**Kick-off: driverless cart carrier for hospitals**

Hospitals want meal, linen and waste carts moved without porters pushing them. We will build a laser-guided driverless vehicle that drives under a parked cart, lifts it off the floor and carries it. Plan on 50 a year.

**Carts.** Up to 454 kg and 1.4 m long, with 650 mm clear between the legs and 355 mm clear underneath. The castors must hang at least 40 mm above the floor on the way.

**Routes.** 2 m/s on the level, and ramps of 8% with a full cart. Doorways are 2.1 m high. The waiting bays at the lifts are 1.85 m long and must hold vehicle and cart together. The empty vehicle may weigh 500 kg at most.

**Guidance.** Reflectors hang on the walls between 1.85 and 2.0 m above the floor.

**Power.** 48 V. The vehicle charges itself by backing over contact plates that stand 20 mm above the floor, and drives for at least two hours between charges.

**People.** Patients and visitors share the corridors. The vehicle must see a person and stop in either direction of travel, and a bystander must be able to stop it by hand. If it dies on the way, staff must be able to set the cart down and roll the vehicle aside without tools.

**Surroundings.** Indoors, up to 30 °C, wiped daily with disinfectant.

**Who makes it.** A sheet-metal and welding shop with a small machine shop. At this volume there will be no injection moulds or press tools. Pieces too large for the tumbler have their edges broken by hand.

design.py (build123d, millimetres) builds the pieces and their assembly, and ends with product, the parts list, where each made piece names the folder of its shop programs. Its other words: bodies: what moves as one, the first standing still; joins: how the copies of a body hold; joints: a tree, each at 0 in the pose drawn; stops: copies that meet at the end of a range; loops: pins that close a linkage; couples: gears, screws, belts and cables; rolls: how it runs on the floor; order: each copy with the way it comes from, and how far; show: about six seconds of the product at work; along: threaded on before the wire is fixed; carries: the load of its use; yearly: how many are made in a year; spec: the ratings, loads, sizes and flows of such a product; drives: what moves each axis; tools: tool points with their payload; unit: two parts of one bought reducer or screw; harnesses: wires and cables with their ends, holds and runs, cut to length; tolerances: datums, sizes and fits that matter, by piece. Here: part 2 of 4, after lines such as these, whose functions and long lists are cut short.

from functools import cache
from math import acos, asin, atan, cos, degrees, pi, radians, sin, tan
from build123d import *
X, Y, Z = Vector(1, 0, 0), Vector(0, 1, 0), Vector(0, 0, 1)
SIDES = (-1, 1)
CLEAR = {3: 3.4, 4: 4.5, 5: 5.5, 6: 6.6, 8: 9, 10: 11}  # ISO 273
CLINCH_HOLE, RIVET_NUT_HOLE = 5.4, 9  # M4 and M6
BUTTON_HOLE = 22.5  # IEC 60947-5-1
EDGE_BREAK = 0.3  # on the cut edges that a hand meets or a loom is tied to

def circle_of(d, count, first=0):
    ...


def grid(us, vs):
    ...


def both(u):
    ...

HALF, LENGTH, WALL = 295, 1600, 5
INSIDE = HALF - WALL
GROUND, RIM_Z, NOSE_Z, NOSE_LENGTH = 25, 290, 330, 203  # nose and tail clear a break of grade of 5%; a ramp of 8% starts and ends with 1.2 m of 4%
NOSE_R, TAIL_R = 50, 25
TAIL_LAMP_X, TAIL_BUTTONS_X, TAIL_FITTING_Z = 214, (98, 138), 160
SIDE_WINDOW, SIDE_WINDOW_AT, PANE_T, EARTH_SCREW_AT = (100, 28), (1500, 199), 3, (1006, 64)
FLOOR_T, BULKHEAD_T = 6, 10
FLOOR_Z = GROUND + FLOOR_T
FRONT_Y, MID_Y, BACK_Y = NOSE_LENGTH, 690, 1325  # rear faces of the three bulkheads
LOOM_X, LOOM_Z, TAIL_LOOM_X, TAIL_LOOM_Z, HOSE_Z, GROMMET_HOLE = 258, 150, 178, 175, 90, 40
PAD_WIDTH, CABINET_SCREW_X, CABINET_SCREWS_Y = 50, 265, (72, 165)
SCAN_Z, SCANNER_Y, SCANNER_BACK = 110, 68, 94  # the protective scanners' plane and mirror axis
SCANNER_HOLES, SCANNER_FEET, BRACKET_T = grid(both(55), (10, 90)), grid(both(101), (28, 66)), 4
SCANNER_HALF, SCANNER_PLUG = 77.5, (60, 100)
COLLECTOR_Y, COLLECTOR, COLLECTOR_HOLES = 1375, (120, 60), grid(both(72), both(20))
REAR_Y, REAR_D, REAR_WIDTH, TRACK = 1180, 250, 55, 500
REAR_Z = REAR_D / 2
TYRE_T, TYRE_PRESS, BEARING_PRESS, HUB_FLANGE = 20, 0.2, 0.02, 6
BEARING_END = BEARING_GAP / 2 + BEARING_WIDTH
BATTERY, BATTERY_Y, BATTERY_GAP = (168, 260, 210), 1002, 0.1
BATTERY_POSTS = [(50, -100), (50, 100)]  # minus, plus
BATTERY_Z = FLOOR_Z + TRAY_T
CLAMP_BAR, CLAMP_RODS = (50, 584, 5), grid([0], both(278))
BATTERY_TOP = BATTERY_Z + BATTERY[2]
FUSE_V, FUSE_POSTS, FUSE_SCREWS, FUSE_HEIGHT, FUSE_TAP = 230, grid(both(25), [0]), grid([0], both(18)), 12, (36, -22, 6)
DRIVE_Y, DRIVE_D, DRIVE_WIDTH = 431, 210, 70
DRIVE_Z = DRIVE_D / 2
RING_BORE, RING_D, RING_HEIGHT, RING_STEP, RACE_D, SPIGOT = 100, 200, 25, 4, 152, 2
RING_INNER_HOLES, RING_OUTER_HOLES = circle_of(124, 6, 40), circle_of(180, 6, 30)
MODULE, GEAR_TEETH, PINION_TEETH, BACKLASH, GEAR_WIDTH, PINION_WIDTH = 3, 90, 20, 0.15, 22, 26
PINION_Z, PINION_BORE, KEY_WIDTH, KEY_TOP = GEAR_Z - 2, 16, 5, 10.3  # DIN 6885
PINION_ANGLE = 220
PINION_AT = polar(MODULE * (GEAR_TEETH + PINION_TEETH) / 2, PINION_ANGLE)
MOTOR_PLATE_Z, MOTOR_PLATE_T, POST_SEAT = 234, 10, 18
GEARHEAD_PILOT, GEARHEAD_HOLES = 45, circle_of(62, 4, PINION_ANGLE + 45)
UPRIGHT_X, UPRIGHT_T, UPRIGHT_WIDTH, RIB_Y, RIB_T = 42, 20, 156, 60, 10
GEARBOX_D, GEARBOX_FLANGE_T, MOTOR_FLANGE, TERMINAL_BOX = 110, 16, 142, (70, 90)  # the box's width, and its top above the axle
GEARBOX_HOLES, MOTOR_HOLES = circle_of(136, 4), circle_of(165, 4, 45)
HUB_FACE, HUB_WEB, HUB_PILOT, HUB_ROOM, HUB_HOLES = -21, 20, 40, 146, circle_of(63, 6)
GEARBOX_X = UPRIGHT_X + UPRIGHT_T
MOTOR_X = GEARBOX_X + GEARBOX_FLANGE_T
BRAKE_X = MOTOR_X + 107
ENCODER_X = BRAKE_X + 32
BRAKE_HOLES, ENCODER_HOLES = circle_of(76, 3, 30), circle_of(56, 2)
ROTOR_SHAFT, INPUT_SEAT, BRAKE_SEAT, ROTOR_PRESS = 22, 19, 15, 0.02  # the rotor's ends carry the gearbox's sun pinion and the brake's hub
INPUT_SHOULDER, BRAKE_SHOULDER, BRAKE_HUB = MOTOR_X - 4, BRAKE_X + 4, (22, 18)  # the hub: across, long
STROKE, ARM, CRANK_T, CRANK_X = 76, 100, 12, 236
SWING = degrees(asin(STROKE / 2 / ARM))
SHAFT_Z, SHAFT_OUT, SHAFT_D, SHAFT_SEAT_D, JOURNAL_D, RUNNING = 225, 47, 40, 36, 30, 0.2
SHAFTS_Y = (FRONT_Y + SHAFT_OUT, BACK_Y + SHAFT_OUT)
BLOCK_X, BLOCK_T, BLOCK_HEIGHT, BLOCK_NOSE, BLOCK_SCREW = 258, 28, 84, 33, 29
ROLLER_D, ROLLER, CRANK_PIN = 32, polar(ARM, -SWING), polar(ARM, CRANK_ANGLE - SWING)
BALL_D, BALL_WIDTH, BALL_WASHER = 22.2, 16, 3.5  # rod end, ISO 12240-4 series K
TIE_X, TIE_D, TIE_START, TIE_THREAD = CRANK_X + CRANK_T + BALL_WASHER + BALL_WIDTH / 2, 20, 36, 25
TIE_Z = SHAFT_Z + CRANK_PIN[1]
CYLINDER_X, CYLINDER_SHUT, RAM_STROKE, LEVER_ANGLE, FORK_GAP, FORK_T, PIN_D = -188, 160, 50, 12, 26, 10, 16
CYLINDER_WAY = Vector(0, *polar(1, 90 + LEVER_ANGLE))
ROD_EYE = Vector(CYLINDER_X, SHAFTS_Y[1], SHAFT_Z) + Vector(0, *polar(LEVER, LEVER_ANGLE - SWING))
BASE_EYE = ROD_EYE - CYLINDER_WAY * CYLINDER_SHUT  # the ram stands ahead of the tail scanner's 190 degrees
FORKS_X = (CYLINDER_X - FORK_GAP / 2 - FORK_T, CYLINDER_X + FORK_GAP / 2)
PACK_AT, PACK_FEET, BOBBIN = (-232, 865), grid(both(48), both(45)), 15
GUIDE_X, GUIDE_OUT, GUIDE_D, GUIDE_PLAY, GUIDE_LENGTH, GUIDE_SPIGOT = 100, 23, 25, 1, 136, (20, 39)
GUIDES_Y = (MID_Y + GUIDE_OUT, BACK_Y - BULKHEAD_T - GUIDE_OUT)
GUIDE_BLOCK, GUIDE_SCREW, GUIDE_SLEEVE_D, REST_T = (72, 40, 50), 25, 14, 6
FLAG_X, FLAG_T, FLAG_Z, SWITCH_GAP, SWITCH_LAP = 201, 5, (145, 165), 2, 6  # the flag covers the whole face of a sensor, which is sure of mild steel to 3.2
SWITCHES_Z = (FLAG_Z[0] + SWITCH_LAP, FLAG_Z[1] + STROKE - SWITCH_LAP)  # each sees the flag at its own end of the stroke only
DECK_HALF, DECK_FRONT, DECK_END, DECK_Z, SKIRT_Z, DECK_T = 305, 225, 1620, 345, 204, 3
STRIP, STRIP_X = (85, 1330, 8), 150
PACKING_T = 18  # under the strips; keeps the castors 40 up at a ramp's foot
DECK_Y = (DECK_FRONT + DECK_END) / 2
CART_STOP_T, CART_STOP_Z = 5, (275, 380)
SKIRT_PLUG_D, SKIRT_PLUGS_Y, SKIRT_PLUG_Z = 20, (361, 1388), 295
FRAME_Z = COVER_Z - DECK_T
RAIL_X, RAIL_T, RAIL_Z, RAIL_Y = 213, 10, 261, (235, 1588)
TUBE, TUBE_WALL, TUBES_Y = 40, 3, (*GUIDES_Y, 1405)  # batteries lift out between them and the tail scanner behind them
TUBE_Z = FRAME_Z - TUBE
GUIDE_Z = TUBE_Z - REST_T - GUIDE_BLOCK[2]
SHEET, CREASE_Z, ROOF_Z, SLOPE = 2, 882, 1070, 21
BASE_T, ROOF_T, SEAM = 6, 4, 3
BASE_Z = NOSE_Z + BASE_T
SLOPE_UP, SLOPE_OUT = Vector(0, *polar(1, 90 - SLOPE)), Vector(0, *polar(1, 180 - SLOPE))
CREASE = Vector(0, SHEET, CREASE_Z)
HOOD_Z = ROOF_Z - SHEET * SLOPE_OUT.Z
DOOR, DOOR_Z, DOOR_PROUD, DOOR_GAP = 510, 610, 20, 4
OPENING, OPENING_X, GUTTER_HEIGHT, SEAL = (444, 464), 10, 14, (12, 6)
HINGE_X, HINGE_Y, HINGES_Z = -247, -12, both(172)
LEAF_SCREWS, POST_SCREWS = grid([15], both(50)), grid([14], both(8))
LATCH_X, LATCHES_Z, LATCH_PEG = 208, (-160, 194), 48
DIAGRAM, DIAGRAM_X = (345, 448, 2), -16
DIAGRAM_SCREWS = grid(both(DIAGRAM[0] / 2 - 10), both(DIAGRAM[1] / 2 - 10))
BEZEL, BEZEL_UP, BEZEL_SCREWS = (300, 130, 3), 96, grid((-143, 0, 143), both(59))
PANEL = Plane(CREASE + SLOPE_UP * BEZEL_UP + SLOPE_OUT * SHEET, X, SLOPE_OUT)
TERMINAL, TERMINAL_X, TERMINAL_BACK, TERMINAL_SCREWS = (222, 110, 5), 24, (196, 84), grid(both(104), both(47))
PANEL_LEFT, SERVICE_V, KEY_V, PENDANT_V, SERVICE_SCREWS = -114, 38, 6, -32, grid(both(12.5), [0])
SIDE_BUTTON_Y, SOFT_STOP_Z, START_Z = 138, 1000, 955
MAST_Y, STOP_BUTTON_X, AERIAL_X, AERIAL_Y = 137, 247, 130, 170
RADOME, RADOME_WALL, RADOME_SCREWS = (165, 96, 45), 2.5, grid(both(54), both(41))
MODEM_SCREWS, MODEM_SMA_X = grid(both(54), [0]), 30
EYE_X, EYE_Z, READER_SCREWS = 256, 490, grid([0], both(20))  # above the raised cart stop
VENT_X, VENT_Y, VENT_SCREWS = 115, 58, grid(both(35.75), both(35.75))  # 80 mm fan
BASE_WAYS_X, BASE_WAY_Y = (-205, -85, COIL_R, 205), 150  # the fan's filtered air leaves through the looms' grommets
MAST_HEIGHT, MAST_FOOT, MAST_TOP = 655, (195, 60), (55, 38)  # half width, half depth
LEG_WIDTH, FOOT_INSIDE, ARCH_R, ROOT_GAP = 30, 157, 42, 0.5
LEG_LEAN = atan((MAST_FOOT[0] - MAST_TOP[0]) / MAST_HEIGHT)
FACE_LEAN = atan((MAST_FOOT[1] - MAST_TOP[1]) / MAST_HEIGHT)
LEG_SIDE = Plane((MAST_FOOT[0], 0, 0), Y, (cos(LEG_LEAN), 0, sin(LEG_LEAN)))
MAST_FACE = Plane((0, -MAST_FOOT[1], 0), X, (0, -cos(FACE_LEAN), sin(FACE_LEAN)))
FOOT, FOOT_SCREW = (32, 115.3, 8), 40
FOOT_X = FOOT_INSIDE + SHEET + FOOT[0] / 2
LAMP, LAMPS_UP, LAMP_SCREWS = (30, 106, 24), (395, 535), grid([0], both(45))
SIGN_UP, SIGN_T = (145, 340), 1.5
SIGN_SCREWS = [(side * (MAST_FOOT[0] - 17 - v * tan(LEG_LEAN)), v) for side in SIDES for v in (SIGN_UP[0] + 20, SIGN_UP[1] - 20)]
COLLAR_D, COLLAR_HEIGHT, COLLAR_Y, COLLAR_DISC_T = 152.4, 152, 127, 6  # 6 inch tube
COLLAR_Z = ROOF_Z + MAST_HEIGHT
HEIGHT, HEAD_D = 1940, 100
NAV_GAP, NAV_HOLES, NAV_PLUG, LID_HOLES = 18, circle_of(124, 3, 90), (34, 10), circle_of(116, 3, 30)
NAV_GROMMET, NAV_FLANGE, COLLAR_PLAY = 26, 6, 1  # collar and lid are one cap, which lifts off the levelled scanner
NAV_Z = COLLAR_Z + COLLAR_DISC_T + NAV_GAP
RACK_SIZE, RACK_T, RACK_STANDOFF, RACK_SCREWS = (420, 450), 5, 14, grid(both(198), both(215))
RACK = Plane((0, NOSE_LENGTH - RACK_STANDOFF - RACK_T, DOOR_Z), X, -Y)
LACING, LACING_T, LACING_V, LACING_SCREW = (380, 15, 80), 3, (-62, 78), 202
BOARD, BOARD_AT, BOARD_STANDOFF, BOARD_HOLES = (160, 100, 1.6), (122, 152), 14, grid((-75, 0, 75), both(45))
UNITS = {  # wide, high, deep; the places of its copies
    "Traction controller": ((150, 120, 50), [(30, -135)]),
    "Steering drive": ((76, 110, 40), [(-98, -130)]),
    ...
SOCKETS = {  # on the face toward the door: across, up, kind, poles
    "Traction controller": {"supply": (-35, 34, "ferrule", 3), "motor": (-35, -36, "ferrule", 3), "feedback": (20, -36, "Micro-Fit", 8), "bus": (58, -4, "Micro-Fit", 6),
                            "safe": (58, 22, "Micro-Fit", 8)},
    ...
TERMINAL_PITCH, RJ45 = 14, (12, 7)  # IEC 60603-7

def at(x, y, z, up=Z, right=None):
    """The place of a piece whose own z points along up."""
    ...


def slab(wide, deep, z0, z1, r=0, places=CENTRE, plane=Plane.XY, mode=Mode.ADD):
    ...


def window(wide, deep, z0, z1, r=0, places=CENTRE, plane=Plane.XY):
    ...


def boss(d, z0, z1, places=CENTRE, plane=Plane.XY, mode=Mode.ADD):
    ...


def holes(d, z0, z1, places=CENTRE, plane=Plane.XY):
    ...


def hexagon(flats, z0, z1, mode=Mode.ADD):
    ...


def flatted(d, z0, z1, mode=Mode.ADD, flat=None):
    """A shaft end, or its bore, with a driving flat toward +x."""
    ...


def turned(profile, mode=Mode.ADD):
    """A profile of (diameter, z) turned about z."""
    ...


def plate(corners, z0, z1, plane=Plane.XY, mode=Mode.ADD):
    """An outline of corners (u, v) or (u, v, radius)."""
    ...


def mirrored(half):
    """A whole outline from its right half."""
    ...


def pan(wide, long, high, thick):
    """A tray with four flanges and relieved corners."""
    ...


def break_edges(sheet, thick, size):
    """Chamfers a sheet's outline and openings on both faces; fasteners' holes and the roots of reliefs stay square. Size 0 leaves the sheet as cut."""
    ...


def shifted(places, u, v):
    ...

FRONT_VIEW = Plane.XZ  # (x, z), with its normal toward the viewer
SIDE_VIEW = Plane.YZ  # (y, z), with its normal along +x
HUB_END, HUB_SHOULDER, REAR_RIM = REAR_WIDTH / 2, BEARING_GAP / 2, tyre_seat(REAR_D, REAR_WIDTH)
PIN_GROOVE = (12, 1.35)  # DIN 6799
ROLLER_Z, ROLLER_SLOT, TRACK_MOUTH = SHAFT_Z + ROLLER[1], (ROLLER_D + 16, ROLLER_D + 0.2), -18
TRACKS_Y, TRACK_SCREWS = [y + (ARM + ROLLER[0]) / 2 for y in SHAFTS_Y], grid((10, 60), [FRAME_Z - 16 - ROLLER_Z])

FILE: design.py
def make_cart_stop(edge=EDGE_BREAK):
    low, high = CART_STOP_Z
    notch = HALF + 3  # it stays clear of a finger on the wall's rim
    with BuildPart() as stop:
        plate(mirrored([(notch, FRAME_Z, 3), (notch, low), (DECK_HALF, low), (DECK_HALF, high - 25), (DECK_HALF - 14, high)]), 0, CART_STOP_T)
        break_edges(stop, CART_STOP_T, edge)
    return stop.part


def make_strip_packing(edge=EDGE_BREAK):
    with BuildPart() as packing:
        slab(*STRIP[:2], 0, PACKING_T, 4)
        holes(7.5, 0, PACKING_T, [(0, y - DECK_Y) for y in TUBES_Y])
        break_edges(packing, PACKING_T, edge)
    return packing.part


def make_deck_strip():
    with BuildPart() as strip:
        slab(*STRIP[:2], 0, STRIP[2], 4)
        holes(13, 0, STRIP[2], [(0, y - DECK_Y) for y in TUBES_Y])
    return strip.part


# Cabinet

MITRE = Plane(CREASE, X, Z + SLOPE_UP)
ROOM_HALF, ROOM_BACK = HALF - SHEET, NOSE_LENGTH - SHEET


def cabinet_skin(plane, low, high):
    """The inner faces of the cabinet's front, corners and sides, running square to plane from one cut to another."""
    with BuildPart() as room:
        plate(mirrored([(ROOM_HALF, 0, NOSE_R - SHEET), (ROOM_HALF, 2 * NOSE_LENGTH)]), -ROOF_Z, ROOF_Z, plane)
        split(bisect_by=low, keep=Keep.TOP)
        split(bisect_by=high, keep=Keep.BOTTOM)
        split(bisect_by=FRONT_VIEW.offset(-NOSE_LENGTH), keep=Keep.TOP)
    return [face for face in room.faces() if abs(face.normal_at().dot(plane.z_dir)) < 0.01 and face.normal_at().Y < 0.01]


def make_cabinet_shell(edge=EDGE_BREAK):
    with BuildPart() as shell:
        thicken(cabinet_skin(Plane(CREASE), Plane.XY.offset(NOSE_Z + SEAM), MITRE), SHEET)
        window(*OPENING, -SHEET, 0, 12, [(OPENING_X, DOOR_Z)], FRONT_VIEW)
        holes(CLEAR[5], -SHEET, 0, [place for z in HINGES_Z for place in shifted(POST_SCREWS, HINGE_X, DOOR_Z + z)], FRONT_VIEW)
        break_edges(shell, SHEET, edge)
    return shell.part


def make_cabinet_hood(edge=EDGE_BREAK):
    with BuildPart() as hood:
        thicken(cabinet_skin(Plane(CREASE, X, SLOPE_UP), MITRE, Plane.XY.offset(HOOD_Z)), SHEET)
        window(BEZEL[0] - 26, BEZEL[1] - 26, -SHEET, 0, 4, plane=PANEL)
        holes(CLINCH_HOLE, -SHEET, 0, BEZEL_SCREWS, PANEL)
        holes(BUTTON_HOLE, -HALF, HALF, [(SIDE_BUTTON_Y, SOFT_STOP_Z)], SIDE_VIEW)
        holes(BUTTON_HOLE, 0, HALF, [(SIDE_BUTTON_Y, START_Z)], SIDE_VIEW)
        break_edges(hood, SHEET, edge)
    return hood.part


def make_cabinet_back(edge=EDGE_BREAK):
    with BuildPart() as back:
        plate(mirrored([(ROOM_HALF, NOSE_Z + SEAM), (ROOM_HALF, HOOD_Z)]), 0, SHEET)
        holes(8.7, 0, SHEET, shifted(RACK_SCREWS, 0, DOOR_Z))
        holes(18.5, 0, SHEET, grid(both(EYE_X), [EYE_Z]))
        holes(CLEAR[4], 0, SHEET, shifted(READER_SCREWS, EYE_X, EYE_Z))
        break_edges(back, SHEET, edge)
    return back.part


def make_cabinet_roof(edge=EDGE_BREAK):
    front = SHEET + (HOOD_Z - CREASE_Z) * tan(radians(SLOPE))
    with BuildPart() as roof:
        plate(mirrored([(ROOM_HALF, front, NOSE_R + 2), (ROOM_HALF, ROOM_BACK)]), 0, ROOF_T)
        holes(BUTTON_HOLE, 0, ROOF_T, grid(both(STOP_BUTTON_X) + both(FOOT_X), [MAST_Y]))
        holes(CLEAR[8], 0, ROOF_T, shifted(grid(both(FOOT_X), both(FOOT_SCREW)), 0, MAST_Y))
        holes(10.5, 0, ROOF_T, grid(both(AERIAL_X), [AERIAL_Y]))
        holes(CLEAR[4], 0, ROOF_T, shifted(RADOME_SCREWS, 0, MAST_Y))
        holes(4, 0, ROOF_T, shifted(MODEM_SCREWS, 0, MAST_Y))
        window(84, 30, 0, ROOF_T, 6, [(0, MAST_Y)])
        break_edges(roof, ROOF_T, edge)
    return roof.part


def make_cabinet_base():
    with BuildPart() as base:
        plate(mirrored([(ROOM_HALF, SHEET, NOSE_R - SHEET + 1), (ROOM_HALF, ROOM_BACK)]), 0, BASE_T)
        holes(CLEAR[8], 0, BASE_T, grid(both(CABINET_SCREW_X), CABINET_SCREWS_Y))
        holes(GROMMET_HOLE, 0, BASE_T, grid(BASE_WAYS_X, [BASE_WAY_Y]))
        window(8, 58, 0, BASE_T, 3, [(x + 15 * k, VENT_Y) for x in both(VENT_X) for k in (-1.5, -0.5, 0.5, 1.5)])
        holes(4, 0, BASE_T, [place for x in both(VENT_X) for place in shifted(VENT_SCREWS, x, VENT_Y)])
    return base.part


def make_door_gutter():
    """Half of the lip that stands round the opening and presses into the door's seal."""
    u, v = OPENING[0] / 2 + SHEET, OPENING[1] / 2 + SHEET
    with BuildPart() as gutter:
        plate([(u, -v - SHEET), (u + SHEET, -v - SHEET), (u + SHEET, v + SHEET, 2 * SHEET), (-u, v + SHEET), (-u, v), (u, v, SHEET)], 0, GUTTER_HEIGHT)
    return gutter.part


def make_door(edge=EDGE_BREAK):
    """Built lying on its outer face, so that its own y points down the cabinet."""
    with BuildPart() as door:
        pan(DOOR, DOOR, DOOR_PROUD - DOOR_GAP, SHEET)
        window(3 * SHEET, 34, 3 * SHEET, DOOR_PROUD, 0, grid([-DOOR / 2], HINGES_Z))  # for the hinge posts
        holes(CLEAR[4], 0, SHEET, [place for z in HINGES_Z for place in shifted(LEAF_SCREWS, HINGE_X, z)])
        holes(BUTTON_HOLE, 0, SHEET, [(LATCH_X, -z) for z in LATCHES_Z])
        holes(10.5, 0, SHEET, [(LATCH_X, LATCH_PEG - z) for z in LATCHES_Z])
        holes(CLEAR[4], 0, SHEET, shifted(DIAGRAM_SCREWS, DIAGRAM_X, 0))
        break_edges(door, SHEET, edge)
    return door.part


def make_diagram_cover():  # holds the circuit diagram inside the door
    with BuildPart() as cover:
        slab(*DIAGRAM[:2], 0, DIAGRAM[2], 6)
        holes(CLEAR[5], 0, DIAGRAM[2], DIAGRAM_SCREWS)
    return cover.part


def make_bezel():
    thick = BEZEL[2]
    with BuildPart() as bezel:
        slab(*BEZEL[:2], 0, thick, 5)
        window(TERMINAL_BACK[0] + 1, TERMINAL_BACK[1] + 1, 0, thick, 2, [(TERMINAL_X, 0)])
        window(19.5, 11, 0, thick, 2, [(PANEL_LEFT, SERVICE_V)])  # D-sub 9, IEC 60807
        holes(BUTTON_HOLE, 0, thick, grid([PANEL_LEFT], (KEY_V, PENDANT_V)))
        holes(CLEAR[4], 0, thick, BEZEL_SCREWS)
        holes(3, 0, thick, shifted(TERMINAL_SCREWS, TERMINAL_X, 0) + shifted(SERVICE_SCREWS, PANEL_LEFT, SERVICE_V))
    return bezel.part


def radio_dome(less):
    """The radio cover's body, or the room that lies less inside it."""
    wide, deep, high = RADOME
    with BuildPart() as dome:
        slab(wide - 2 * less, deep - 2 * less, 0, high - less, 26 - less)
        fillet(dome.edges().group_by(Axis.Z)[-1], 20 - less)
    return dome.part


def make_radio_cover():
    with BuildPart() as cover:
        add(radio_dome(0))
        add(radio_dome(RADOME_WALL), mode=Mode.SUBTRACT)
        boss(12, 0, 16, RADOME_SCREWS)
        holes(2.8, 0, 16, RADOME_SCREWS)
    return cover.part


def unit_screws(name):
    wide, high, _ = UNITS[name][0]
    across, up = wide / 2 - 7, high / 2 - 5
    return grid(both(across), both(up)) if wide > 100 else [(-across, -up), (across, up)]


UNIT_SCREWS = [screw for name, (_, places) in UNITS.items() for place in places for screw in shifted(unit_screws(name), *place)] + grid(both(LACING_SCREW), LACING_V)


def make_electronics_plate():
    with BuildPart() as rack:
        slab(*RACK_SIZE, -RACK_T, 0, 8)
        holes(CLEAR[6], -RACK_T, 0, RACK_SCREWS)
        holes(4, -RACK_T, 0, UNIT_SCREWS)
        holes(4.2, -RACK_T, 0, shifted(BOARD_HOLES, *BOARD_AT))
    return rack.part


def make_lacing_bar(edge=EDGE_BREAK):
    half, wide, high, t = LACING[0] / 2, LACING[1], LACING[2], LACING_T
    end = RACK_SIZE[0] / 2
    with BuildPart() as bar:
        plate(mirrored([(half - t, high - t, t), (half - t, 0, 2 * t), (end, 0), (end, t), (half, t, t), (half, high, 2 * t)]), -wide / 2, wide / 2, FRONT_VIEW)
        holes(CLEAR[4], 0, t, grid(both(LACING_SCREW), [0]))
        break_edges(bar, t, edge)
    return bar.part


def make_io_board():
    with BuildPart() as board:
        slab(*BOARD[:2], 0, BOARD[2])
        holes(3.2, 0, BOARD[2], BOARD_HOLES)
    return board.part


# Mast

def mast_arch(grow, mode):
    """The opening between the legs, or that outline grown all round."""
    foot, slant = FOOT_INSIDE + grow, MAST_FOOT[0] - LEG_WIDTH + grow / cos(LEG_LEAN)
    plate(mirrored([(foot, -1), (foot, (slant - foot) / tan(LEG_LEAN), SHEET + grow), (0, slant / tan(LEG_LEAN), ARCH_R + grow)]),
          -MAST_FOOT[1], MAST_FOOT[1], FRONT_VIEW, mode)


def mast_taper(less):
    """Keeps what lies within the mast's tapering depth; the sheet starts a root gap above the roof."""
    plate(mirrored([(MAST_FOOT[1] - less, 0), (MAST_TOP[1] - less, MAST_HEIGHT)]), -HALF, HALF, SIDE_VIEW, Mode.INTERSECT)
    split(bisect_by=Plane.XY.offset(ROOT_GAP), keep=Keep.TOP)


def mast_body(less):
    """The mast's tapered body, or the room that lies less inside it."""
    foot = MAST_FOOT[0] - less / cos(LEG_LEAN)
    with BuildPart() as mast:
        plate(mirrored([(foot, 0), (foot - MAST_HEIGHT * tan(LEG_LEAN), MAST_HEIGHT)]), -HALF, HALF, FRONT_VIEW)
        mast_taper(less / cos(FACE_LEAN))
        fillet(mast.edges().sort_by(SortBy.LENGTH)[-4:], 2 * SHEET - less)
    return mast.part


def make_right_leg(edge=EDGE_BREAK):
    with BuildPart() as leg:
        add(mast_body(0))
        add(mast_body(SHEET), mode=Mode.SUBTRACT)
        mast_arch(0, Mode.SUBTRACT)
        split(bisect_by=SIDE_VIEW, keep=Keep.TOP)
        low, high = ROOT_GAP / cos(LEG_LEAN) + SHEET * tan(LEG_LEAN), MAST_HEIGHT / cos(LEG_LEAN)
        window(2 * MAST_FOOT[1], 10, -1.5 * SHEET, 1, 0, [(0, low - 5), (0, high + 4.99)], LEG_SIDE)  # the ends are cut square to the sheet
        holes(14, -SHEET, 0, grid([0], LAMPS_UP), LEG_SIDE)
        holes(CLINCH_HOLE, -SHEET, 0, [place for v in LAMPS_UP for place in shifted(LAMP_SCREWS, 0, v)], LEG_SIDE)
        holes(CLINCH_HOLE, -SHEET, 0, SIGN_SCREWS, MAST_FACE)
        break_edges(leg, SHEET, edge)
    return leg.part


def make_left_leg(edge=EDGE_BREAK):
    with BuildPart() as leg:
        add(make_right_leg(edge))
        mirror(about=SIDE_VIEW, mode=Mode.REPLACE)
    return leg.part


def make_mast_arch(edge=EDGE_BREAK):
    with BuildPart() as arch:
        mast_arch(SHEET, Mode.ADD)
        mast_arch(0, Mode.SUBTRACT)
        mast_taper(SHEET + 0.1)
        break_edges(arch, SHEET, edge)
    return arch.part


def make_mast_foot():
    with BuildPart() as foot:
        slab(*FOOT[:2], 0, FOOT[2], 3)
        holes(BUTTON_HOLE - 2.5, 0, FOOT[2])
        holes(8, 0, FOOT[2], grid([0], both(FOOT_SCREW)))
    return foot.part


def make_collar_disc():
    with BuildPart() as disc:
        boss(COLLAR_D - 2 * SHEET - 2 * COLLAR_PLAY, 0, COLLAR_DISC_T)
        holes(NAV_GROMMET, 0, COLLAR_DISC_T, [NAV_PLUG])
        holes(5, 0, COLLAR_DISC_T, NAV_HOLES)
    return disc.part


def make_collar():
    with BuildPart() as collar:
        boss(COLLAR_D, 0, COLLAR_HEIGHT)
        holes(COLLAR_D - 2 * SHEET, 0, COLLAR_HEIGHT)
    return collar.part


def make_collar_lid():
    with BuildPart() as lid:
        boss(COLLAR_D, 0, SHEET)
        holes(HEAD_D + 3, 0, SHEET)
        holes(CLEAR[3], 0, SHEET, LID_HOLES)
    return lid.part


def make_sign_plate(edge=EDGE_BREAK):
    with BuildPart() as sign:
        plate(mirrored([(MAST_FOOT[0] - 3 - v * tan(LEG_LEAN), v, 3) for v in SIGN_UP]), 0, SIGN_T)
        holes(CLEAR[4], 0, SIGN_T, SIGN_SCREWS)
        break_edges(sign, SIGN_T, edge)
    return sign.part


# Standard parts

HEX_KEY = {3: 2.5, 4: 3, 5: 4, 6: 5, 8: 6, 10: 8, 12: 10}


@cache
def make_cap_screw(m, length):  # ISO 4762
    head = {3: 5.5, 4: 7, 5: 8.5, 6: 10, 8: 13, 10: 16, 12: 18}[m]
    with BuildPart() as screw:
        turned([(0, -length), (m, -length), (m, 0), (head, 0), (head, m), (0, m)])
        hexagon(HEX_KEY[m], m / 2, m, Mode.SUBTRACT)
    return screw.part


@cache
def make_button_screw(m, length):  # ISO 7380
    head, high = {3: 5.7, 4: 7.6, 5: 9.5, 6: 10.5, 10: 17.5}[m], 0.55 * m
    with BuildPart() as screw:
        turned([(0, -length), (m, -length), (m, 0), (head, 0), (head, high / 5), (0.8 * head, 0.7 * high), (0.5 * head, high), (0, high)])
        hexagon(0.63 * m, high / 3, high, Mode.SUBTRACT)
    return screw.part


def make_tapping_screw():
    with BuildPart() as screw:
        turned([(0, -13), (0.7, -13), (3.5, -10.2), (3.5, 0), (6.6, 0), (6.6, 1.7), (4.5, 2.9), (0, 2.9)])
    return screw.part


@cache
def make_nut(m, flats, high):
    with BuildPart() as nut:
        hexagon(flats, 0, high)
        holes(m, 0, high)
    return nut.part


@cache
def make_round(d, z0, z1, bore=0):
    """Dowels, threaded rods, standoffs, rivet nuts, washers, sensors and bearing rings."""
    with BuildPart() as piece:
        turned([(bore, z0), (d, z0), (d, z1), (bore, z1)])
    return piece.part


def make_pin_clip():  # DIN 6799
    with BuildPart() as clip:
        boss(23, 0, 1.3)
        holes(PIN_GROOVE[0], 0, 1.3)
        window(12, 10, 0, 1.3, 0, [(6, 0)])
    return clip.part


def make_clinch_nut():
    with BuildPart() as nut:
        turned([(4, -0.9), (CLINCH_HOLE, -0.9), (CLINCH_HOLE, 0), (7.9, 0), (7.9, 2), (4, 2)])
    return nut.part


def make_tube_plug():
    with BuildPart() as plug:
        slab(TUBE, TUBE, -4, 0, 2 * TUBE_WALL)
        slab(TUBE - 2 * TUBE_WALL + 0.1, TUBE - 2 * TUBE_WALL + 0.1, 0, 14, TUBE_WALL)
        window(28, 28, 0, 14, 2)
    return plug.part


def make_skirt_plug():
    d, barb = SKIRT_PLUG_D - 0.2, SKIRT_PLUG_D + 0.8
    with BuildPart() as plug:
        turned([(0, -1), (d - 2, -1), (d - 2, -6), (d - 0.5, -6), (barb, -DECK_T - 0.5), (barb, -DECK_T), (d, -DECK_T), (d, 0), (d + 4, 0), (d + 2, 1), (0, 1)])
        for plane in (Plane.XY, Plane.XY.rotated((0, 0, 90))):  # four fingers that spring in
            window(barb + 1, 8, -6, -1, plane=plane)
    return plug.part


def make_grease_nipple():  # DIN 71412 A
    with BuildPart() as nipple:
        turned([(2, -5.5), (6, -5.5), (6, 3), (4.5, 5), (6.5, 7.5), (4, 10), (2, 10)])
        hexagon(7, 0, 3)
    return nipple.part


@cache
def make_grommet(hole, thick):
    with BuildPart() as grommet:
        turned([(hole - 8, -3), (hole, -3), (hole + 3, 0), (hole, 0), (hole, thick), (hole + 6, thick), (hole + 6, thick + 3), (hole - 8, thick + 3)])
    return grommet.part


@cache
def make_tie_mount():
    with BuildPart() as mount:
        slab(20, 20, 0, 1.5, 2)
        slab(10, 8, 1.5, 5)
        window(6, 8, 1.5, 3.5)
    return mount.part


# Bought units of the wheels and the drive; those on the drive axle have their z along it, from the wheel's middle

def make_tyre(d, wide):
    with BuildPart() as tyre:
        boss(d, -wide / 2, wide / 2)
        fillet(tyre.edges().filter_by(GeomType.CIRCLE), 6)
        holes(d - 2 * TYRE_T, -wide / 2, wide / 2)
    return tyre.part


RACE_Z = RING_HEIGHT / 2


def raceway(d):
    return [(d, RACE_Z - 5), (d + 10, RACE_Z), (d, RACE_Z + 5)]


def make_inner_race():
    rim = RACE_D - 0.04
    with BuildPart() as ring:
        turned([(RING_BORE, RING_STEP), (rim, RING_STEP), *raceway(rim), (rim, RING_HEIGHT), (RING_BORE, RING_HEIGHT)])
        holes(8, RING_STEP, RING_HEIGHT, RING_INNER_HOLES)
    return ring.part


def make_outer_race():
    bore, top = RACE_D + 0.06, RING_HEIGHT - RING_STEP
    with BuildPart() as ring:
        turned([(RING_D - 0.04, 0), (bore, 0), *raceway(bore), (bore, top), (RING_D - 0.04, top)])
        holes(8, 0, top, RING_OUTER_HOLES)
    return ring.part


def make_gearbox_case():
    with BuildPart() as case:
        slab(MOTOR_FLANGE, MOTOR_FLANGE, GEARBOX_X, MOTOR_X, 12)
        holes(GEARBOX_D, GEARBOX_X, MOTOR_X)
        turned([(70.1, HUB_FACE + 13), (GEARBOX_D - 4, HUB_FACE + 13), (GEARBOX_D - 0.04, HUB_FACE + 15), (GEARBOX_D - 0.04, GEARBOX_X), (UPRIGHT_WIDTH, GEARBOX_X),
                (UPRIGHT_WIDTH, MOTOR_X), (80, MOTOR_X), (80, MOTOR_X - 4), (32.1, MOTOR_X - 4), (32.1, 30.1), (90.2, 30.1), (90.2, 4.9), (70.1, 4.9)])
        holes(CLEAR[8], GEARBOX_X, MOTOR_X, GEARBOX_HOLES)
        holes(14, MOTOR_X - 9, MOTOR_X, GEARBOX_HOLES)
        holes(8, GEARBOX_X, MOTOR_X, MOTOR_HOLES)
    return case.part


def make_gearbox_output():
    with BuildPart() as output:
        turned([(0, HUB_FACE - 6), (HUB_PILOT - 0.04, HUB_FACE - 6), (HUB_PILOT - 0.04, HUB_FACE), (84, HUB_FACE), (84, HUB_FACE + 12.5), (70, HUB_FACE + 12.5),
                (70, 5), (90, 5), (90, 30), (0, 30)])
        holes(8, HUB_FACE, HUB_FACE + 11, HUB_HOLES)
    return output.part


def press_bore(seat, mouth, depth):
    """A flatted bore that is tight on one of the rotor's seats, with a lead-in at its mouth; depth is signed."""
    flatted(seat - ROTOR_PRESS, *sorted((mouth, mouth + depth)), Mode.SUBTRACT)
    turned([(0, mouth), (seat + 0.6, mouth), (0, mouth + (seat + 0.6) / 2 * depth / abs(depth))], Mode.SUBTRACT)


def make_gearbox_input():
    """The sun pinion, which comes loose with the gearbox and rides on the motor's shaft."""
    with BuildPart() as pinion:
        boss(32, 30.2, INPUT_SHOULDER)
        chamfer(pinion.edges().sort_by(Axis.Z)[0], 1)
        press_bore(INPUT_SEAT, INPUT_SHOULDER, -28)
    return pinion.part


def make_traction_stator():
    with BuildPart() as stator:
        slab(MOTOR_FLANGE, MOTOR_FLANGE, MOTOR_X, MOTOR_X + 10, 12)
        boss(79.96, MOTOR_X - 3, MOTOR_X)
        boss(132, MOTOR_X, BRAKE_X)
        for z in range(MOTOR_X + 16, BRAKE_X - 4, 10):
            boss(140, z, z + 4)
        slab(TERMINAL_BOX[0], 40, BRAKE_X - 42, BRAKE_X - 2, 4, [(0, TERMINAL_BOX[1] - 20)])
        holes(5, BRAKE_X - 42, BRAKE_X - 32, grid((-8, 0, 8), [TERMINAL_BOX[1] - 7]))
        holes(ROTOR_SHAFT + 0.1, MOTOR_X - 3, BRAKE_X)
        holes(77, MOTOR_X + 17.9, BRAKE_X - 17.9)
        holes(CLEAR[8], MOTOR_X, MOTOR_X + 10, MOTOR_HOLES)
        holes(5, BRAKE_X - 12, BRAKE_X, BRAKE_HOLES)
    return stator.part


def make_traction_rotor():
    with BuildPart() as rotor:
        flatted(INPUT_SEAT, MOTOR_X - 30, INPUT_SHOULDER)
        boss(ROTOR_SHAFT, INPUT_SHOULDER, BRAKE_SHOULDER)
        boss(76, MOTOR_X + 18, BRAKE_X - 18)
        flatted(BRAKE_SEAT, BRAKE_SHOULDER, ENCODER_X - 2)
        flatted(10, ENCODER_X - 2, ENCODER_X + 14)
    return rotor.part


def make_brake_magnet():
    with BuildPart() as magnet:
        boss(94, BRAKE_X, ENCODER_X)
        holes(24, BRAKE_X, ENCODER_X)
        holes(64.2, BRAKE_X + 3.9, BRAKE_X + 11.1)
        holes(CLEAR[5], BRAKE_X, ENCODER_X, BRAKE_HOLES)
        holes(9.5, ENCODER_X - 6, ENCODER_X, BRAKE_HOLES)
        holes(3, ENCODER_X - 8, ENCODER_X, ENCODER_HOLES)
    return magnet.part


def make_brake_disc():
    with BuildPart() as disc:
        boss(64, BRAKE_SHOULDER, BRAKE_SHOULDER + 7)
        boss(BRAKE_HUB[0], BRAKE_SHOULDER, BRAKE_SHOULDER + BRAKE_HUB[1])  # a sleeve presses on it through the magnet's bore
        press_bore(BRAKE_SEAT, BRAKE_SHOULDER, BRAKE_HUB[1])
    return disc.part


def make_encoder_disc():
    with BuildPart() as disc:
        boss(30, ENCODER_X + 3, ENCODER_X + 13)
        flatted(10, ENCODER_X + 3, ENCODER_X + 13, Mode.SUBTRACT)
    return disc.part


def make_encoder_case():
    with BuildPart() as case:
        boss(46, ENCODER_X, ENCODER_X + 18)
        slab(64, 12, ENCODER_X, ENCODER_X + 2, 4)
        holes(12, ENCODER_X, ENCODER_X + 16)
        holes(30.2, ENCODER_X + 2.9, ENCODER_X + 13.1)
        holes(CLEAR[3], ENCODER_X, ENCODER_X + 2, ENCODER_HOLES)
    return case.part


def make_steering_gearhead():
    with BuildPart() as case:
        turned([(0, -78), (70, -78), (70, -12), (76, -12), (76, 0), (GEARHEAD_PILOT - 0.04, 0), (GEARHEAD_PILOT - 0.04, 5), (22.1, 5), (22.1, -19.9), (40.2, -19.9),
                (40.2, -30.1), (0, -30.1)])
        holes(5, -12, 0, GEARHEAD_HOLES)
    return case.part


PINION_SEAT = PINION_Z - MOTOR_PLATE_Z
STEERING_TIP = PINION_SEAT + PINION_WIDTH - 0.5


def make_steering_shaft():
    with BuildPart() as shaft:
        turned([(0, -30), (40, -30), (40, -20), (22, -20), (22, PINION_SEAT), (PINION_BORE - 0.02, PINION_SEAT), (PINION_BORE - 0.02, STEERING_TIP), (0, STEERING_TIP)])
        slab(KEY_WIDTH, KEY_WIDTH - 0.02, PINION_SEAT + 2, STEERING_TIP - 2, 0, [(7.5, 0)])
        holes(5, STEERING_TIP - 13, STEERING_TIP)
    return shaft.part


def make_steering_motor():
    with BuildPart() as motor:
        slab(60, 60, -155, -78, 8)
        boss(56, -180, -155)
        slab(16, 24, -150, -100, 2, [(-34, 0)])
    return motor.part


# Bought units of the lift

def make_cam_follower():
    with BuildPart() as follower:
        turned([(0, -14.6), (ROLLER_D - 1, -14.6), (ROLLER_D, -14), (ROLLER_D, -1.2), (ROLLER_D - 1, -0.6), (21, -0.6), (21, 0), (12, 0), (12, 25), (0, 25)])
        hexagon(6, -14.6, -9, Mode.SUBTRACT)
    return follower.part


def make_rod_end():
    with BuildPart() as eye:
        boss(32, -6, 6, plane=SIDE_VIEW)
        boss(11, 12, 22)
        boss(12, 22, 54)
        Sphere(BALL_D / 2 + 0.02, rotation=(0, 90, 0), mode=Mode.SUBTRACT)
    return eye.part


def make_rod_end_ball():
    with BuildPart() as ball:
        Sphere(BALL_D / 2, rotation=(0, 90, 0))
        slab(BALL_WIDTH, 2 * BALL_D, -BALL_D, BALL_D, mode=Mode.INTERSECT)
        holes(12, -BALL_D, BALL_D, plane=SIDE_VIEW)
    return ball.part


PISTON_Z, PISTON_LENGTH, PORT_X = 34, 22, 41


def cylinder_eye(z):
    boss(34, 0.5 - FORK_GAP / 2, FORK_GAP / 2 - 0.5, [(0, z)], SIDE_VIEW)
    holes(PIN_D, -FORK_GAP, FORK_GAP, [(0, z)], SIDE_VIEW)


def make_cylinder_barrel():
    gland = PISTON_Z + PISTON_LENGTH + RAM_STROKE
    with BuildPart() as barrel:
        turned([(0, 24), (56, 24), (60, 26), (60, 128), (56, 130), (25.1, 130), (25.1, gland), (50, gland), (50, PISTON_Z), (0, PISTON_Z)])
        slab(FORK_GAP - 1, 30, 0, 24)
        cylinder_eye(0)
        slab(22, 16, 26, 42, 3, [(PORT_X - 3, 0)])  # G1/4 elbow
    return barrel.part


def make_cylinder_rod():
    with BuildPart() as rod:
        boss(49.9, PISTON_Z, PISTON_Z + PISTON_LENGTH)
        boss(25, PISTON_Z, CYLINDER_SHUT - 22)
        boss(20, PISTON_Z, CYLINDER_SHUT - 10)
        cylinder_eye(CYLINDER_SHUT)
    return rod.part

def make_power_pack():
    with BuildPart() as pack:
        slab(110, 110, 0, 4, 6)
        slab(80, 50, 4, 94, 2)  # manifold
        boss(78, 25, 150, [(0, 49)], FRONT_VIEW)  # motor
        slab(80, 110, -165, -25, 12, [(0, 61)], FRONT_VIEW)  # tank
        slab(44, 36, 84, 112, 4, [(10, -70)])  # terminal box with the start relay
        holes(5, 102, 112, grid((3, 3 + TERMINAL_PITCH), [-62]))
        window(7.5, 7.5, 81, 88, 0, [(20, 102)], FRONT_VIEW)  # Micro-Fit 2x2
        boss(32, 94, 130, [(-12, 0)])  # lowering valve
        slab(18, 18, 94, 142, 3, [(28, 0)])  # G1/4 elbow
        boss(22, 116, 126, [(-14, 70)])  # filler
        holes(CLEAR[6], 0, 4, PACK_FEET)
    return pack.part


def make_rubber_mount():
    with BuildPart() as mount:
        turned([(0, -6), (6, -6), (6, 0), (18, 0), (18, BOBBIN), (6, BOBBIN), (6, BOBBIN - 8), (0, BOBBIN - 8)])
    return mount.part


# Bought electrics

def make_battery():
    wide, long, high = BATTERY
    with BuildPart() as battery:
        slab(wide, long, 0, high, 6)
        chamfer(battery.edges().group_by(Axis.Z)[0], 2.5)
        boss(18, high, high + 5, BATTERY_POSTS)
        holes(6, high - 8, high + 5, BATTERY_POSTS)
        window(70, 110, high - 30, high, 8)
        slab(20, 110, high - 8, high)  # handle
    return battery.part


def make_fuse_holder():
    with BuildPart() as holder:
        slab(14, 46, 0, 2, 3)
        slab(72, 24, 0, FUSE_HEIGHT, 3)
        slab(24, 18, FUSE_HEIGHT, FUSE_HEIGHT + 6, 2)
        slab(26, 22, 0, FUSE_HEIGHT, 3, [(FUSE_TAP[0] - 13, FUSE_TAP[1] + 3)])  # blade fuse of the 24 V tap
        holes(6, 3, FUSE_HEIGHT, FUSE_POSTS)
        holes(CLEAR[4], 0, 2, FUSE_SCREWS)
    return holder.part


def make_collector():
    with BuildPart() as body:
        slab(*COLLECTOR, -FLOOR_T - 2, 22, 4)
        slab(COLLECTOR[0] + 44, COLLECTOR[1], 0, 6, 4)
        holes(CLEAR[6], 0, 6, COLLECTOR_HOLES)
        holes(7, 10, 22, grid(both(TERMINAL_PITCH / 2), [0]))
        window(30, 48, -FLOOR_T - 2, 0, 0, grid(both(30), [0]))
    return body.part


def make_collector_shoe():
    with BuildPart() as shoe:
        plate(mirrored([(14, -14), (24, -8), (24, 0)]), -15, 15, SIDE_VIEW)
    return shoe.part


def m12_socket(mouth, way, place, plane=Plane.XY):  # IEC 61076-2-101
    holes(12, mouth, mouth + 9 * way, [place], plane)
    boss(8, mouth, mouth + 9 * way, [place], plane)


def make_scanner_case():
    """Hung head down, with its origin on the mirror's axis in the scanning plane."""
    with BuildPart() as case:
        plate(mirrored([(SCANNER_HALF, -57, 25), (SCANNER_HALF, SCANNER_BACK, 4)]), 24, 148)
        plate(mirrored([(SCANNER_HALF, 45, 4), (SCANNER_HALF, SCANNER_BACK, 4)]), -37, 24)
        holes(6, -SCANNER_BACK, 10 - SCANNER_BACK, SCANNER_HOLES, FRONT_VIEW)
        for side in SIDES:
            m12_socket(side * SCANNER_HALF, -side, SCANNER_PLUG, SIDE_VIEW)
    return case.part


def make_scanner_optics():
    with BuildPart() as optics:
        turned([(0, -35), (84, -35), (118, 24), (0, 24)])
        window(130, 30, -35, 24, 0, [(0, 60)])
        slab(50, 10, 20, 24, 0, [(0, -55)])
        slab(50, 3, 24, 148, 0, [(0, -58.5)])  # status display, behind the sight hole
    return optics.part


NAV_BODY = COLLAR_Z + COLLAR_HEIGHT - NAV_Z


def make_navigation_base():
    with BuildPart() as base:
        boss(130, NAV_FLANGE, NAV_BODY)
        holes(18, NAV_FLANGE, NAV_BODY, NAV_HOLES)
        boss(140, 0, NAV_FLANGE)
        holes(CLEAR[5], 0, NAV_FLANGE, NAV_HOLES)
        holes(3, NAV_BODY - 8, NAV_BODY, LID_HOLES)
        m12_socket(0, 1, NAV_PLUG)
        holes(40.1, NAV_BODY - 30, NAV_BODY)
        holes(60.2, NAV_BODY - 40.1, NAV_BODY - 29.9)
    return base.part


def make_navigation_head():
    top = HEIGHT - NAV_Z
    with BuildPart() as head:
        turned([(0, NAV_BODY - 40), (60, NAV_BODY - 40), (60, NAV_BODY - 30), (40, NAV_BODY - 30), (40, NAV_BODY + 1), (HEAD_D, NAV_BODY + 1), (HEAD_D, top), (0, top)])
        fillet(head.edges().filter_by(GeomType.CIRCLE).sort_by(Axis.Z)[-1], 3)
        holes(14, HEAD_D / 2 - 4, HEAD_D / 2, [(0, top - 20)], FRONT_VIEW)
    return head.part


@cache
def make_lamp():
    wide, long, high = LAMP
    with BuildPart() as lamp:
        plate(mirrored([(long / 2, 0), (long / 2, 10), (long / 2 - 18, high, 25)]), -wide / 2, wide / 2, SIDE_VIEW)
        plate(mirrored([(wide / 2, 0), (wide / 2 - 2, high - 0.5, 7)]), -long, long, FRONT_VIEW, Mode.INTERSECT)
        slab(wide, long - 0.2, 0, high, 8, mode=Mode.INTERSECT)
        window(7.6, 6, 0, 5)  # JST XH
        holes(CLEAR[4], 0, 5, LAMP_SCREWS)
        holes(8.5, 5, high, LAMP_SCREWS)
    return lamp.part


BUTTON_BACK = 36


def make_stop_body():
    with BuildPart() as body:
        turned([(0, -BUTTON_BACK), (22, -BUTTON_BACK), (22, 0), (38, 0), (38, 5), (30, 7), (30, 18), (16, 18), (16, 4), (0, 4)])
    return body.part


def make_stop_mushroom():
    with BuildPart() as knob:
        turned([(0, 9), (16, 9), (16, 22), (32, 22), (32, 28), (40, 30), (40, 37), (34, 40), (0, 41)])
    return knob.part


@cache
def make_push_button():
    with BuildPart() as button:
        turned([(0, -BUTTON_BACK), (22, -BUTTON_BACK), (22, 0), (31, 0), (31, 3), (28, 5), (23, 5), (23, 3), (21, 3), (21, 6), (0, 6.5)])
    return button.part


def make_tail_stop():
    """A low mushroom, which stays under the deck's overhang."""
    with BuildPart() as stop:
        turned([(0, -BUTTON_BACK), (22, -BUTTON_BACK), (22, 0), (31, 0), (31, 3), (20, 4), (20, 10), (31, 11), (31, 16), (26, 18), (0, 19)])
    return stop.part


def lock_barrel():
    turned([(0, -BUTTON_BACK), (22, -BUTTON_BACK), (22, 0), (30, 0), (30, 10), (26, 13), (0, 13)])


def make_release_switch():
    with BuildPart() as switch:
        lock_barrel()
        window(3, 8, 3, 13)
    return switch.part


def make_key_switch():
    with BuildPart() as switch:
        lock_barrel()
        plate(mirrored([(4, 12), (11, 20, 2), (11, 32, 5)]), -1.5, 1.5, SIDE_VIEW)
    return switch.part


def make_pendant_socket():
    with BuildPart() as socket:
        turned([(0, -BUTTON_BACK), (22, -BUTTON_BACK), (22, 0), (28, 0), (28, 3), (23, 3), (23, 8), (18, 8), (18, 1), (0, 1)])
        holes(1.5, -5, 1, circle_of(10, 6))
    return socket.part


def make_service_port():
    with BuildPart() as port:
        slab(31, 12.5, 0, 1, 1.5)
        slab(17, 9, -12, 6, 2)
        holes(CLEAR[3], 0, 1, SERVICE_SCREWS)
    return port.part


SCREEN, SCREEN_AT = (122, 86), [(-36, 0)]


def make_terminal():
    thick = TERMINAL[2]
    with BuildPart() as terminal:
        slab(*TERMINAL[:2], 0, thick, 4)
        slab(*TERMINAL_BACK, -BUTTON_BACK, 0, 3)
        window(7.5, 7.5, -BUTTON_BACK, 7 - BUTTON_BACK)  # Micro-Fit 2x2
        window(*SCREEN, thick - 3, thick, 2, SCREEN_AT)
        slab(13, 13, thick, thick + 1, 2, grid(range(39, 91, 17), range(-34, 35, 17)))
        holes(CLEAR[3], 0, thick, TERMINAL_SCREWS)
    return terminal.part


def make_touch_screen():
    with BuildPart() as screen:
        slab(*SCREEN, TERMINAL[2] - 3, TERMINAL[2] - 1, 2, SCREEN_AT)
    return screen.part


def make_aerial():
    with BuildPart() as aerial:
        turned([(0, -14), (10, -14), (10, 0), (16, 0), (16, 6), (13, 8), (12, 90), (7, 148), (0, 150)])
    return aerial.part


def make_modem():
    with BuildPart() as modem:
        slab(96, 48, 0, 26, 4)
        slab(118, 16, 0, 3, 3)
        holes(CLEAR[4], 0, 3, MODEM_SCREWS)
        window(*RJ45, 0, 13)
        holes(6.35, 0, 4, grid(both(MODEM_SMA_X), [0]))  # SMA
    return modem.part


def make_barcode_reader():
    with BuildPart() as reader:
        slab(40, 54, 0, 36, 4)
        holes(16, 0, 2)
        holes(4, 0, 8, READER_SCREWS)
    return reader.part


def make_cart_sensor():
    with BuildPart() as sensor:
        turned([(0, -BUTTON_BACK), (18, -BUTTON_BACK), (18, 0), (24, 0), (24, 2), (22, 3), (0, 3)])
    return sensor.part


def make_fan():
    with BuildPart() as fan:
        slab(80, 80, 0, 30, 4)
        holes(76, 5, 30)
        for d in (64, 48):  # finger guard
            turned([(d - 3, 28), (d, 28), (d, 30), (d - 3, 30)])
        boss(32, 5, 30)
        for angle in (0, 60, 120):
            slab(74, 2, 9, 26, plane=Plane.XY.rotated((0, 0, angle)))
            slab(78, 2, 28, 30, plane=Plane.XY.rotated((0, 0, angle + 30)))
        holes(CLEAR[4], 0, 30, VENT_SCREWS)
    return fan.part


def make_speaker():
    with BuildPart() as speaker:
        slab(82, 82, 0, 3, 5)
        turned([(0, 3), (76, 3), (44, 22), (56, 22), (56, 38), (0, 38)])
        turned([(0, 0), (72, 0), (26, 16), (0, 12)], Mode.SUBTRACT)
        holes(CLEAR[4], 0, 3, VENT_SCREWS)
    return speaker.part


@cache
def make_unit(name):
    """A flanged control unit of the electronics plate, with its terminals and sockets."""
    wide, high, deep = UNITS[name][0]
    with BuildPart() as unit:
        slab(wide, high, 0, 3, 3)
        slab(wide, high - 22, 3, deep - 6, 3)
        holes(CLEAR[4], 0, 3, unit_screws(name))
        for u, v, kind, poles in SOCKETS[name].values():
            if kind == "ferrule":
                slab(poles * TERMINAL_PITCH + 4, 18, deep - 6, deep, 0, [(u, v)])
                holes(7, deep - 12, deep, [(u + (k - (poles - 1) / 2) * TERMINAL_PITCH, v) for k in range(poles)])
            else:
                mouth = RJ45 if kind == "RJ45" else (1.5 * poles + 1.5, 7.5)
                slab(mouth[0] + 3, mouth[1] + 3, deep - 6, deep, 0, [(u, v)])
                window(*mouth, deep - 13, deep, 0, [(u, v)])
        if name in ("Traction controller", "Steering drive", "Converter"):
            slab(2, 36, deep - 6, deep, 0, [(u, -2) for u in range(6 - wide // 2, wide // 2 - 36, 7)])  # cooling fins
    return unit.part


def make_service_socket():
    wide, high, deep = UNITS["Service socket"][0]
    with BuildPart() as socket:
        slab(wide, high, 0, 3, 3)
        slab(wide, high - 22, 3, deep + 6, 3)
        window(26, 24, 10, 36, 0, grid(both(14.5), [23 - high / 2]))
        slab(10, 14, 21, 25, 0, grid(both(13), [28 - high / 2]))  # contacts
        holes(CLEAR[4], 0, 3, unit_screws("Service socket"))
    return socket.part


# Bought door fittings; a hinge has its origin on its pin

def make_hinge_post():
    with BuildPart() as post:
        plate([(-2, 0), (2, 0), (2, 6), (20, 6), (20, -HINGE_Y), (-2, -HINGE_Y)], -15, 15)
        boss(9, -15, 15)
        boss(5, -30, 30)
        holes(5, HINGE_Y, -6, POST_SCREWS, FRONT_VIEW)
    return post.part


LEAF_FACE = SHEET - DOOR_PROUD - HINGE_Y


def make_hinge_leaf():
    with BuildPart() as leaf:
        plate([(0, LEAF_FACE), (21, LEAF_FACE), (21, LEAF_FACE + 4), (0, LEAF_FACE + 4)], -58, 58)
        boss(9, -32, 32)
        window(12, 14, -15.1, 15.1)
        holes(5.1, -30.1, 30.1)
        holes(4, -LEAF_FACE - 4, -LEAF_FACE, LEAF_SCREWS, FRONT_VIEW)
    return leaf.part


def make_latch_housing():
    with BuildPart() as housing:
        slab(40, 86, 0, 3, 6, [(0, -LATCH_PEG / 2)])
        boss(22, -14, 0)
        boss(10, -4, 0, [(0, -LATCH_PEG)])
        holes(10.1, -14, 3)
    return housing.part


CAM_FACE = -DOOR_PROUD - SHEET


def make_latch_handle():
    with BuildPart() as handle:
        slab(26, 72, 3.1, 7, 6, [(0, -LATCH_PEG / 2)])
        holes(14, 5.5, 7)
        boss(10, CAM_FACE, 4)
        boss(16, CAM_FACE, -14.1)
        slab(8, 8, CAM_FACE - 3.9, CAM_FACE)
        holes(5, CAM_FACE - 4, CAM_FACE + 7)
    return handle.part


def make_latch_cam():
    with BuildPart() as cam:
        slab(46, 18, CAM_FACE - 4, CAM_FACE, 6, [(12, 0)])
        window(8.1, 8.1, CAM_FACE - 4, CAM_FACE)
        for side in SIDES:  # ramps that draw the door in
            plate([(2 * side, CAM_FACE), (9 * side, CAM_FACE), (9 * side, CAM_FACE - 3)], 12, 35, SIDE_VIEW, Mode.SUBTRACT)
        plate([(29, CAM_FACE), (35, CAM_FACE), (35, CAM_FACE - 3)], -9, 9, FRONT_VIEW, Mode.SUBTRACT)
    return cam.part


def make_door_seal():
    wide, thick = SEAL
    with BuildPart() as seal:
        slab(*[side + 3 * SHEET + wide for side in OPENING], 0, thick, 6)
        window(*[side + 3 * SHEET - wide for side in OPENING], 0, thick, 2)
    return seal.part


def make_television_camera():
    with BuildPart() as camera:
        slab(120, 50, 0, 16, 8)
        slab(200, 92, 16, 124, 16, [(30, 0)])
        fillet(camera.edges().group_by(Axis.Z)[-1], 10)
        slab(44, 80, 40, 140, 8, [(148, 0)])  # battery
        boss(70, -125, -65, [(0, 80)], SIDE_VIEW)  # lens
        boss(78, -105, -85, [(0, 80)], SIDE_VIEW)
        slab(96, 84, -150, -120, 12, [(0, 80)], SIDE_VIEW)
        window(86, 74, -150, -130, 10, [(0, 80)], SIDE_VIEW)
        plate([(-60, 122), (-60, 178, 10), (80, 178, 14), (98, 122), (76, 122), (68, 158, 6), (-38, 158, 6), (-38, 122)], -13, 13, FRONT_VIEW)  # handle
        boss(38, -125, -50, [(-38, 135)], SIDE_VIEW)  # viewfinder
        boss(20, 170, 210, [(-48, 0)])
        slab(125, 56, 204, 224, 10, [(-62, 0)])
        slab(52, 54, 224, 290, 10, [(-72, 0)])  # top light
    return camera.part


# Places of the sub-assemblies and of repeated pieces

def on(place, points, z=0, flip=False):
    """Places at points of a plane or of another piece, z above it; flipped ones point the other way."""
    place = place.location if isinstance(place, Plane) else place
    return [place * Location((u, v, z), (180 * flip, 0, 0)) for u, v in points]


def on_all(places, points, z=0, flip=False):
    return [spot for place in places for spot in on(place, points, z, flip)]


def across(y):
    """A plate drawn in (x, z), with its rear face at y."""
    return at(0, y, 0, -Y)


def on_shaft(x, y):
    """A place on a lift shaft, with its own x toward the shaft's flats."""
    return at(x, y, SHAFT_Z, X) * Rot(0, 0, -SWING)


HERE = Location()
TAIL_END = Location((0, LENGTH, 0), (0, 0, 180))
REAR_WHEELS = [at(side * TRACK / 2, REAR_Y, REAR_Z, X * side) for side in SIDES]
REAR_BEARINGS = [wheel * Pos(0, 0, z) for wheel in REAR_WHEELS for z in (-BEARING_END, HUB_SHOULDER)]
SCANNERS = [end * Pos(0, SCANNER_Y, SCAN_Z) for end in (HERE, TAIL_END)]
TAIL_LAMPS = [at(x, LENGTH, TAIL_FITTING_Z, Y, Z) for x in both(TAIL_LAMP_X)]
TAIL_BUTTONS = [at(x, LENGTH, TAIL_FITTING_Z, Y) for x in TAIL_BUTTONS_X]
EARTH_SCREW = at(-HALF, *EARTH_SCREW_AT, -X)
COLLECTOR_PLACE = Pos(0, COLLECTOR_Y, FLOOR_Z)
BATTERIES = [Location((side * (BATTERY[0] + BATTERY_GAP) / 2, BATTERY_Y + end * (BATTERY[1] + BATTERY_GAP) / 2, BATTERY_Z), (0, 0, 90 - 90 * side))
             for side, end in ((-1, -1), (-1, 1), (1, 1), (1, -1))]
FUSE = Pos(0, BATTERY_Y + FUSE_V, BATTERY_TOP + CLAMP_BAR[2])
GROMMETS = [*on_all([across(FRONT_Y), across(MID_Y)], grid(both(LOOM_X), [LOOM_Z])),
            *on(across(BACK_Y), grid(both(TAIL_LOOM_X), [TAIL_LOOM_Z]) + [(-TAIL_LOOM_X, HOSE_Z)])]
KINGPIN = Pos(0, DRIVE_Y, 0)
DRIVE_AXLE = at(0, DRIVE_Y, DRIVE_Z, X)
STEERING_MOUNT = KINGPIN * Pos(*PINION_AT, MOTOR_PLATE_Z)
STEERING_OUTPUT = STEERING_MOUNT * Rot(0, 0, PINION_ANGLE + 180 / PINION_TEETH)
SHAFT_BLOCKS = [at(x, y, SHAFT_Z, X * side) for y in SHAFTS_Y for side, x in zip(SIDES, both(BLOCK_X))]
CRANKS = [on_shaft(x, y) for y in SHAFTS_Y for x in (-CRANK_X - CRANK_T, CRANK_X)]
FOLLOWERS = [at(side * CRANK_X, y + ROLLER[0], SHAFT_Z + ROLLER[1], X * side) for y in SHAFTS_Y for side in SIDES]
CRANK_PINS = [at(side * (CRANK_X + CRANK_T), y + CRANK_PIN[0], TIE_Z, X * side) for y in SHAFTS_Y for side in SIDES]
ROD_ENDS = [at(x, y + CRANK_PIN[0], TIE_Z, way) for x in both(TIE_X) for y, way in zip(SHAFTS_Y, (Y, -Y))]
CYLINDER = at(*BASE_EYE, CYLINDER_WAY)
CYLINDER_PINS = [at(FORKS_X[1] + FORK_T, eye.Y, eye.Z, -X) for eye in (BASE_EYE, ROD_EYE)]
PACK = Pos(*PACK_AT, FLOOR_Z + BOBBIN)
GUIDES = [Location((x, y, GUIDE_Z), (0, 0, turn)) for y, turn in zip(GUIDES_Y, (0, 180)) for x in both(GUIDE_X)]
GUIDE_FIXINGS = on_all([guide * across(GUIDE_BLOCK[1] - GUIDE_OUT) for guide in GUIDES], grid(both(GUIDE_SCREW), [GUIDE_BLOCK[2] / 2]))
LIFT_SWITCHES = [at(FLAG_X - SWITCH_GAP, GUIDES_Y[0], z, -X) for z in SWITCHES_Z]
RAILS = [at(x, 0, 0, X) for x in (-RAIL_X - RAIL_T, RAIL_X)]
TRACKS = [at(x, y, ROLLER_Z, X) for x in (-RAIL_X - 2 * RAIL_T, RAIL_X + RAIL_T) for y in TRACKS_Y]
STRINGERS = [at(x, 0, TUBE_Z + TUBE / 2, Y) for x in both(RAIL_X - TUBE / 2)]
ROOF = Pos(0, MAST_Y, ROOF_Z)
COLLAR = Pos(0, COLLAR_Y, COLLAR_Z)
NAVIGATOR = Pos(0, COLLAR_Y, NAV_Z)
MAST_LAMPS = on_all([ROOF * Rot(0, 0, turn) * LEG_SIDE.location for turn in (180, 0)], grid([0], LAMPS_UP))
CLINCH_NUTS = [*[nut for k in (0, 2) for nut in on_all(MAST_LAMPS[k:k + 2], LAMP_SCREWS, -SHEET, True) + on(ROOF * MAST_FACE.location, SIGN_SCREWS[k:k + 2], -SHEET, True)],
               *on(PANEL, BEZEL_SCREWS, -SHEET, True)]
STOP_BUTTONS = on(ROOF, grid(both(STOP_BUTTON_X), [0]))
SIDE_BUTTONS = [at(side * HALF, SIDE_BUTTON_Y, z, X * side) for side, z in ((-1, SOFT_STOP_Z), (1, SOFT_STOP_Z), (1, START_Z))]
AERIALS = [Pos(x, AERIAL_Y, ROOF_Z) for x in both(AERIAL_X)]
KEY, PENDANT, SERVICE, TERMINAL_PLACE = on(PANEL, grid([PANEL_LEFT], (KEY_V, PENDANT_V, SERVICE_V)) + [(TERMINAL_X, 0)], BEZEL[2])
READER, CART_SENSOR = at(EYE_X, ROOM_BACK, EYE_Z, -Y), at(-EYE_X, NOSE_LENGTH, EYE_Z, Y)
FAN, SPEAKER = on(HERE, grid(both(VENT_X), [VENT_Y]), BASE_Z)
HINGES = [Pos(HINGE_X, HINGE_Y, DOOR_Z + z) for z in HINGES_Z]
LATCHES = [at(LATCH_X, -DOOR_PROUD, DOOR_Z + z, -Y) for z in LATCHES_Z]
DIAGRAM_PLACE = at(DIAGRAM_X, SHEET - DOOR_PROUD, DOOR_Z, Y)
SERVICE_SOCKET = on(RACK, UNITS["Service socket"][1])[0]


# Wiring

KEYED = "by label and branch length"
TIE_MOUNTS = {}  # copy: its place, and the copy it is bonded to


def saddle(carrier, point, normal, along, bundle):
    """Bonds the next tie mount to a face, and ties a bundle of that diameter to it."""
    mount = f"Tie mount-{len(TIE_MOUNTS) + 1}"
    TIE_MOUNTS[mount] = at(*point, normal, along), carrier
    return {"tie": mount, "at": Vector(point) + normal * (5 + bundle / 2), "along": along}


def on_wall(side, y, z, along, bundle):
    carrier = "Cabinet shell-1" if z > NOSE_Z else "Left wall-1" if side < 0 else "Right wall-1"
    return saddle(carrier, (side * (ROOM_HALF if z > NOSE_Z else INSIDE), y, z), X * -side, along, bundle)
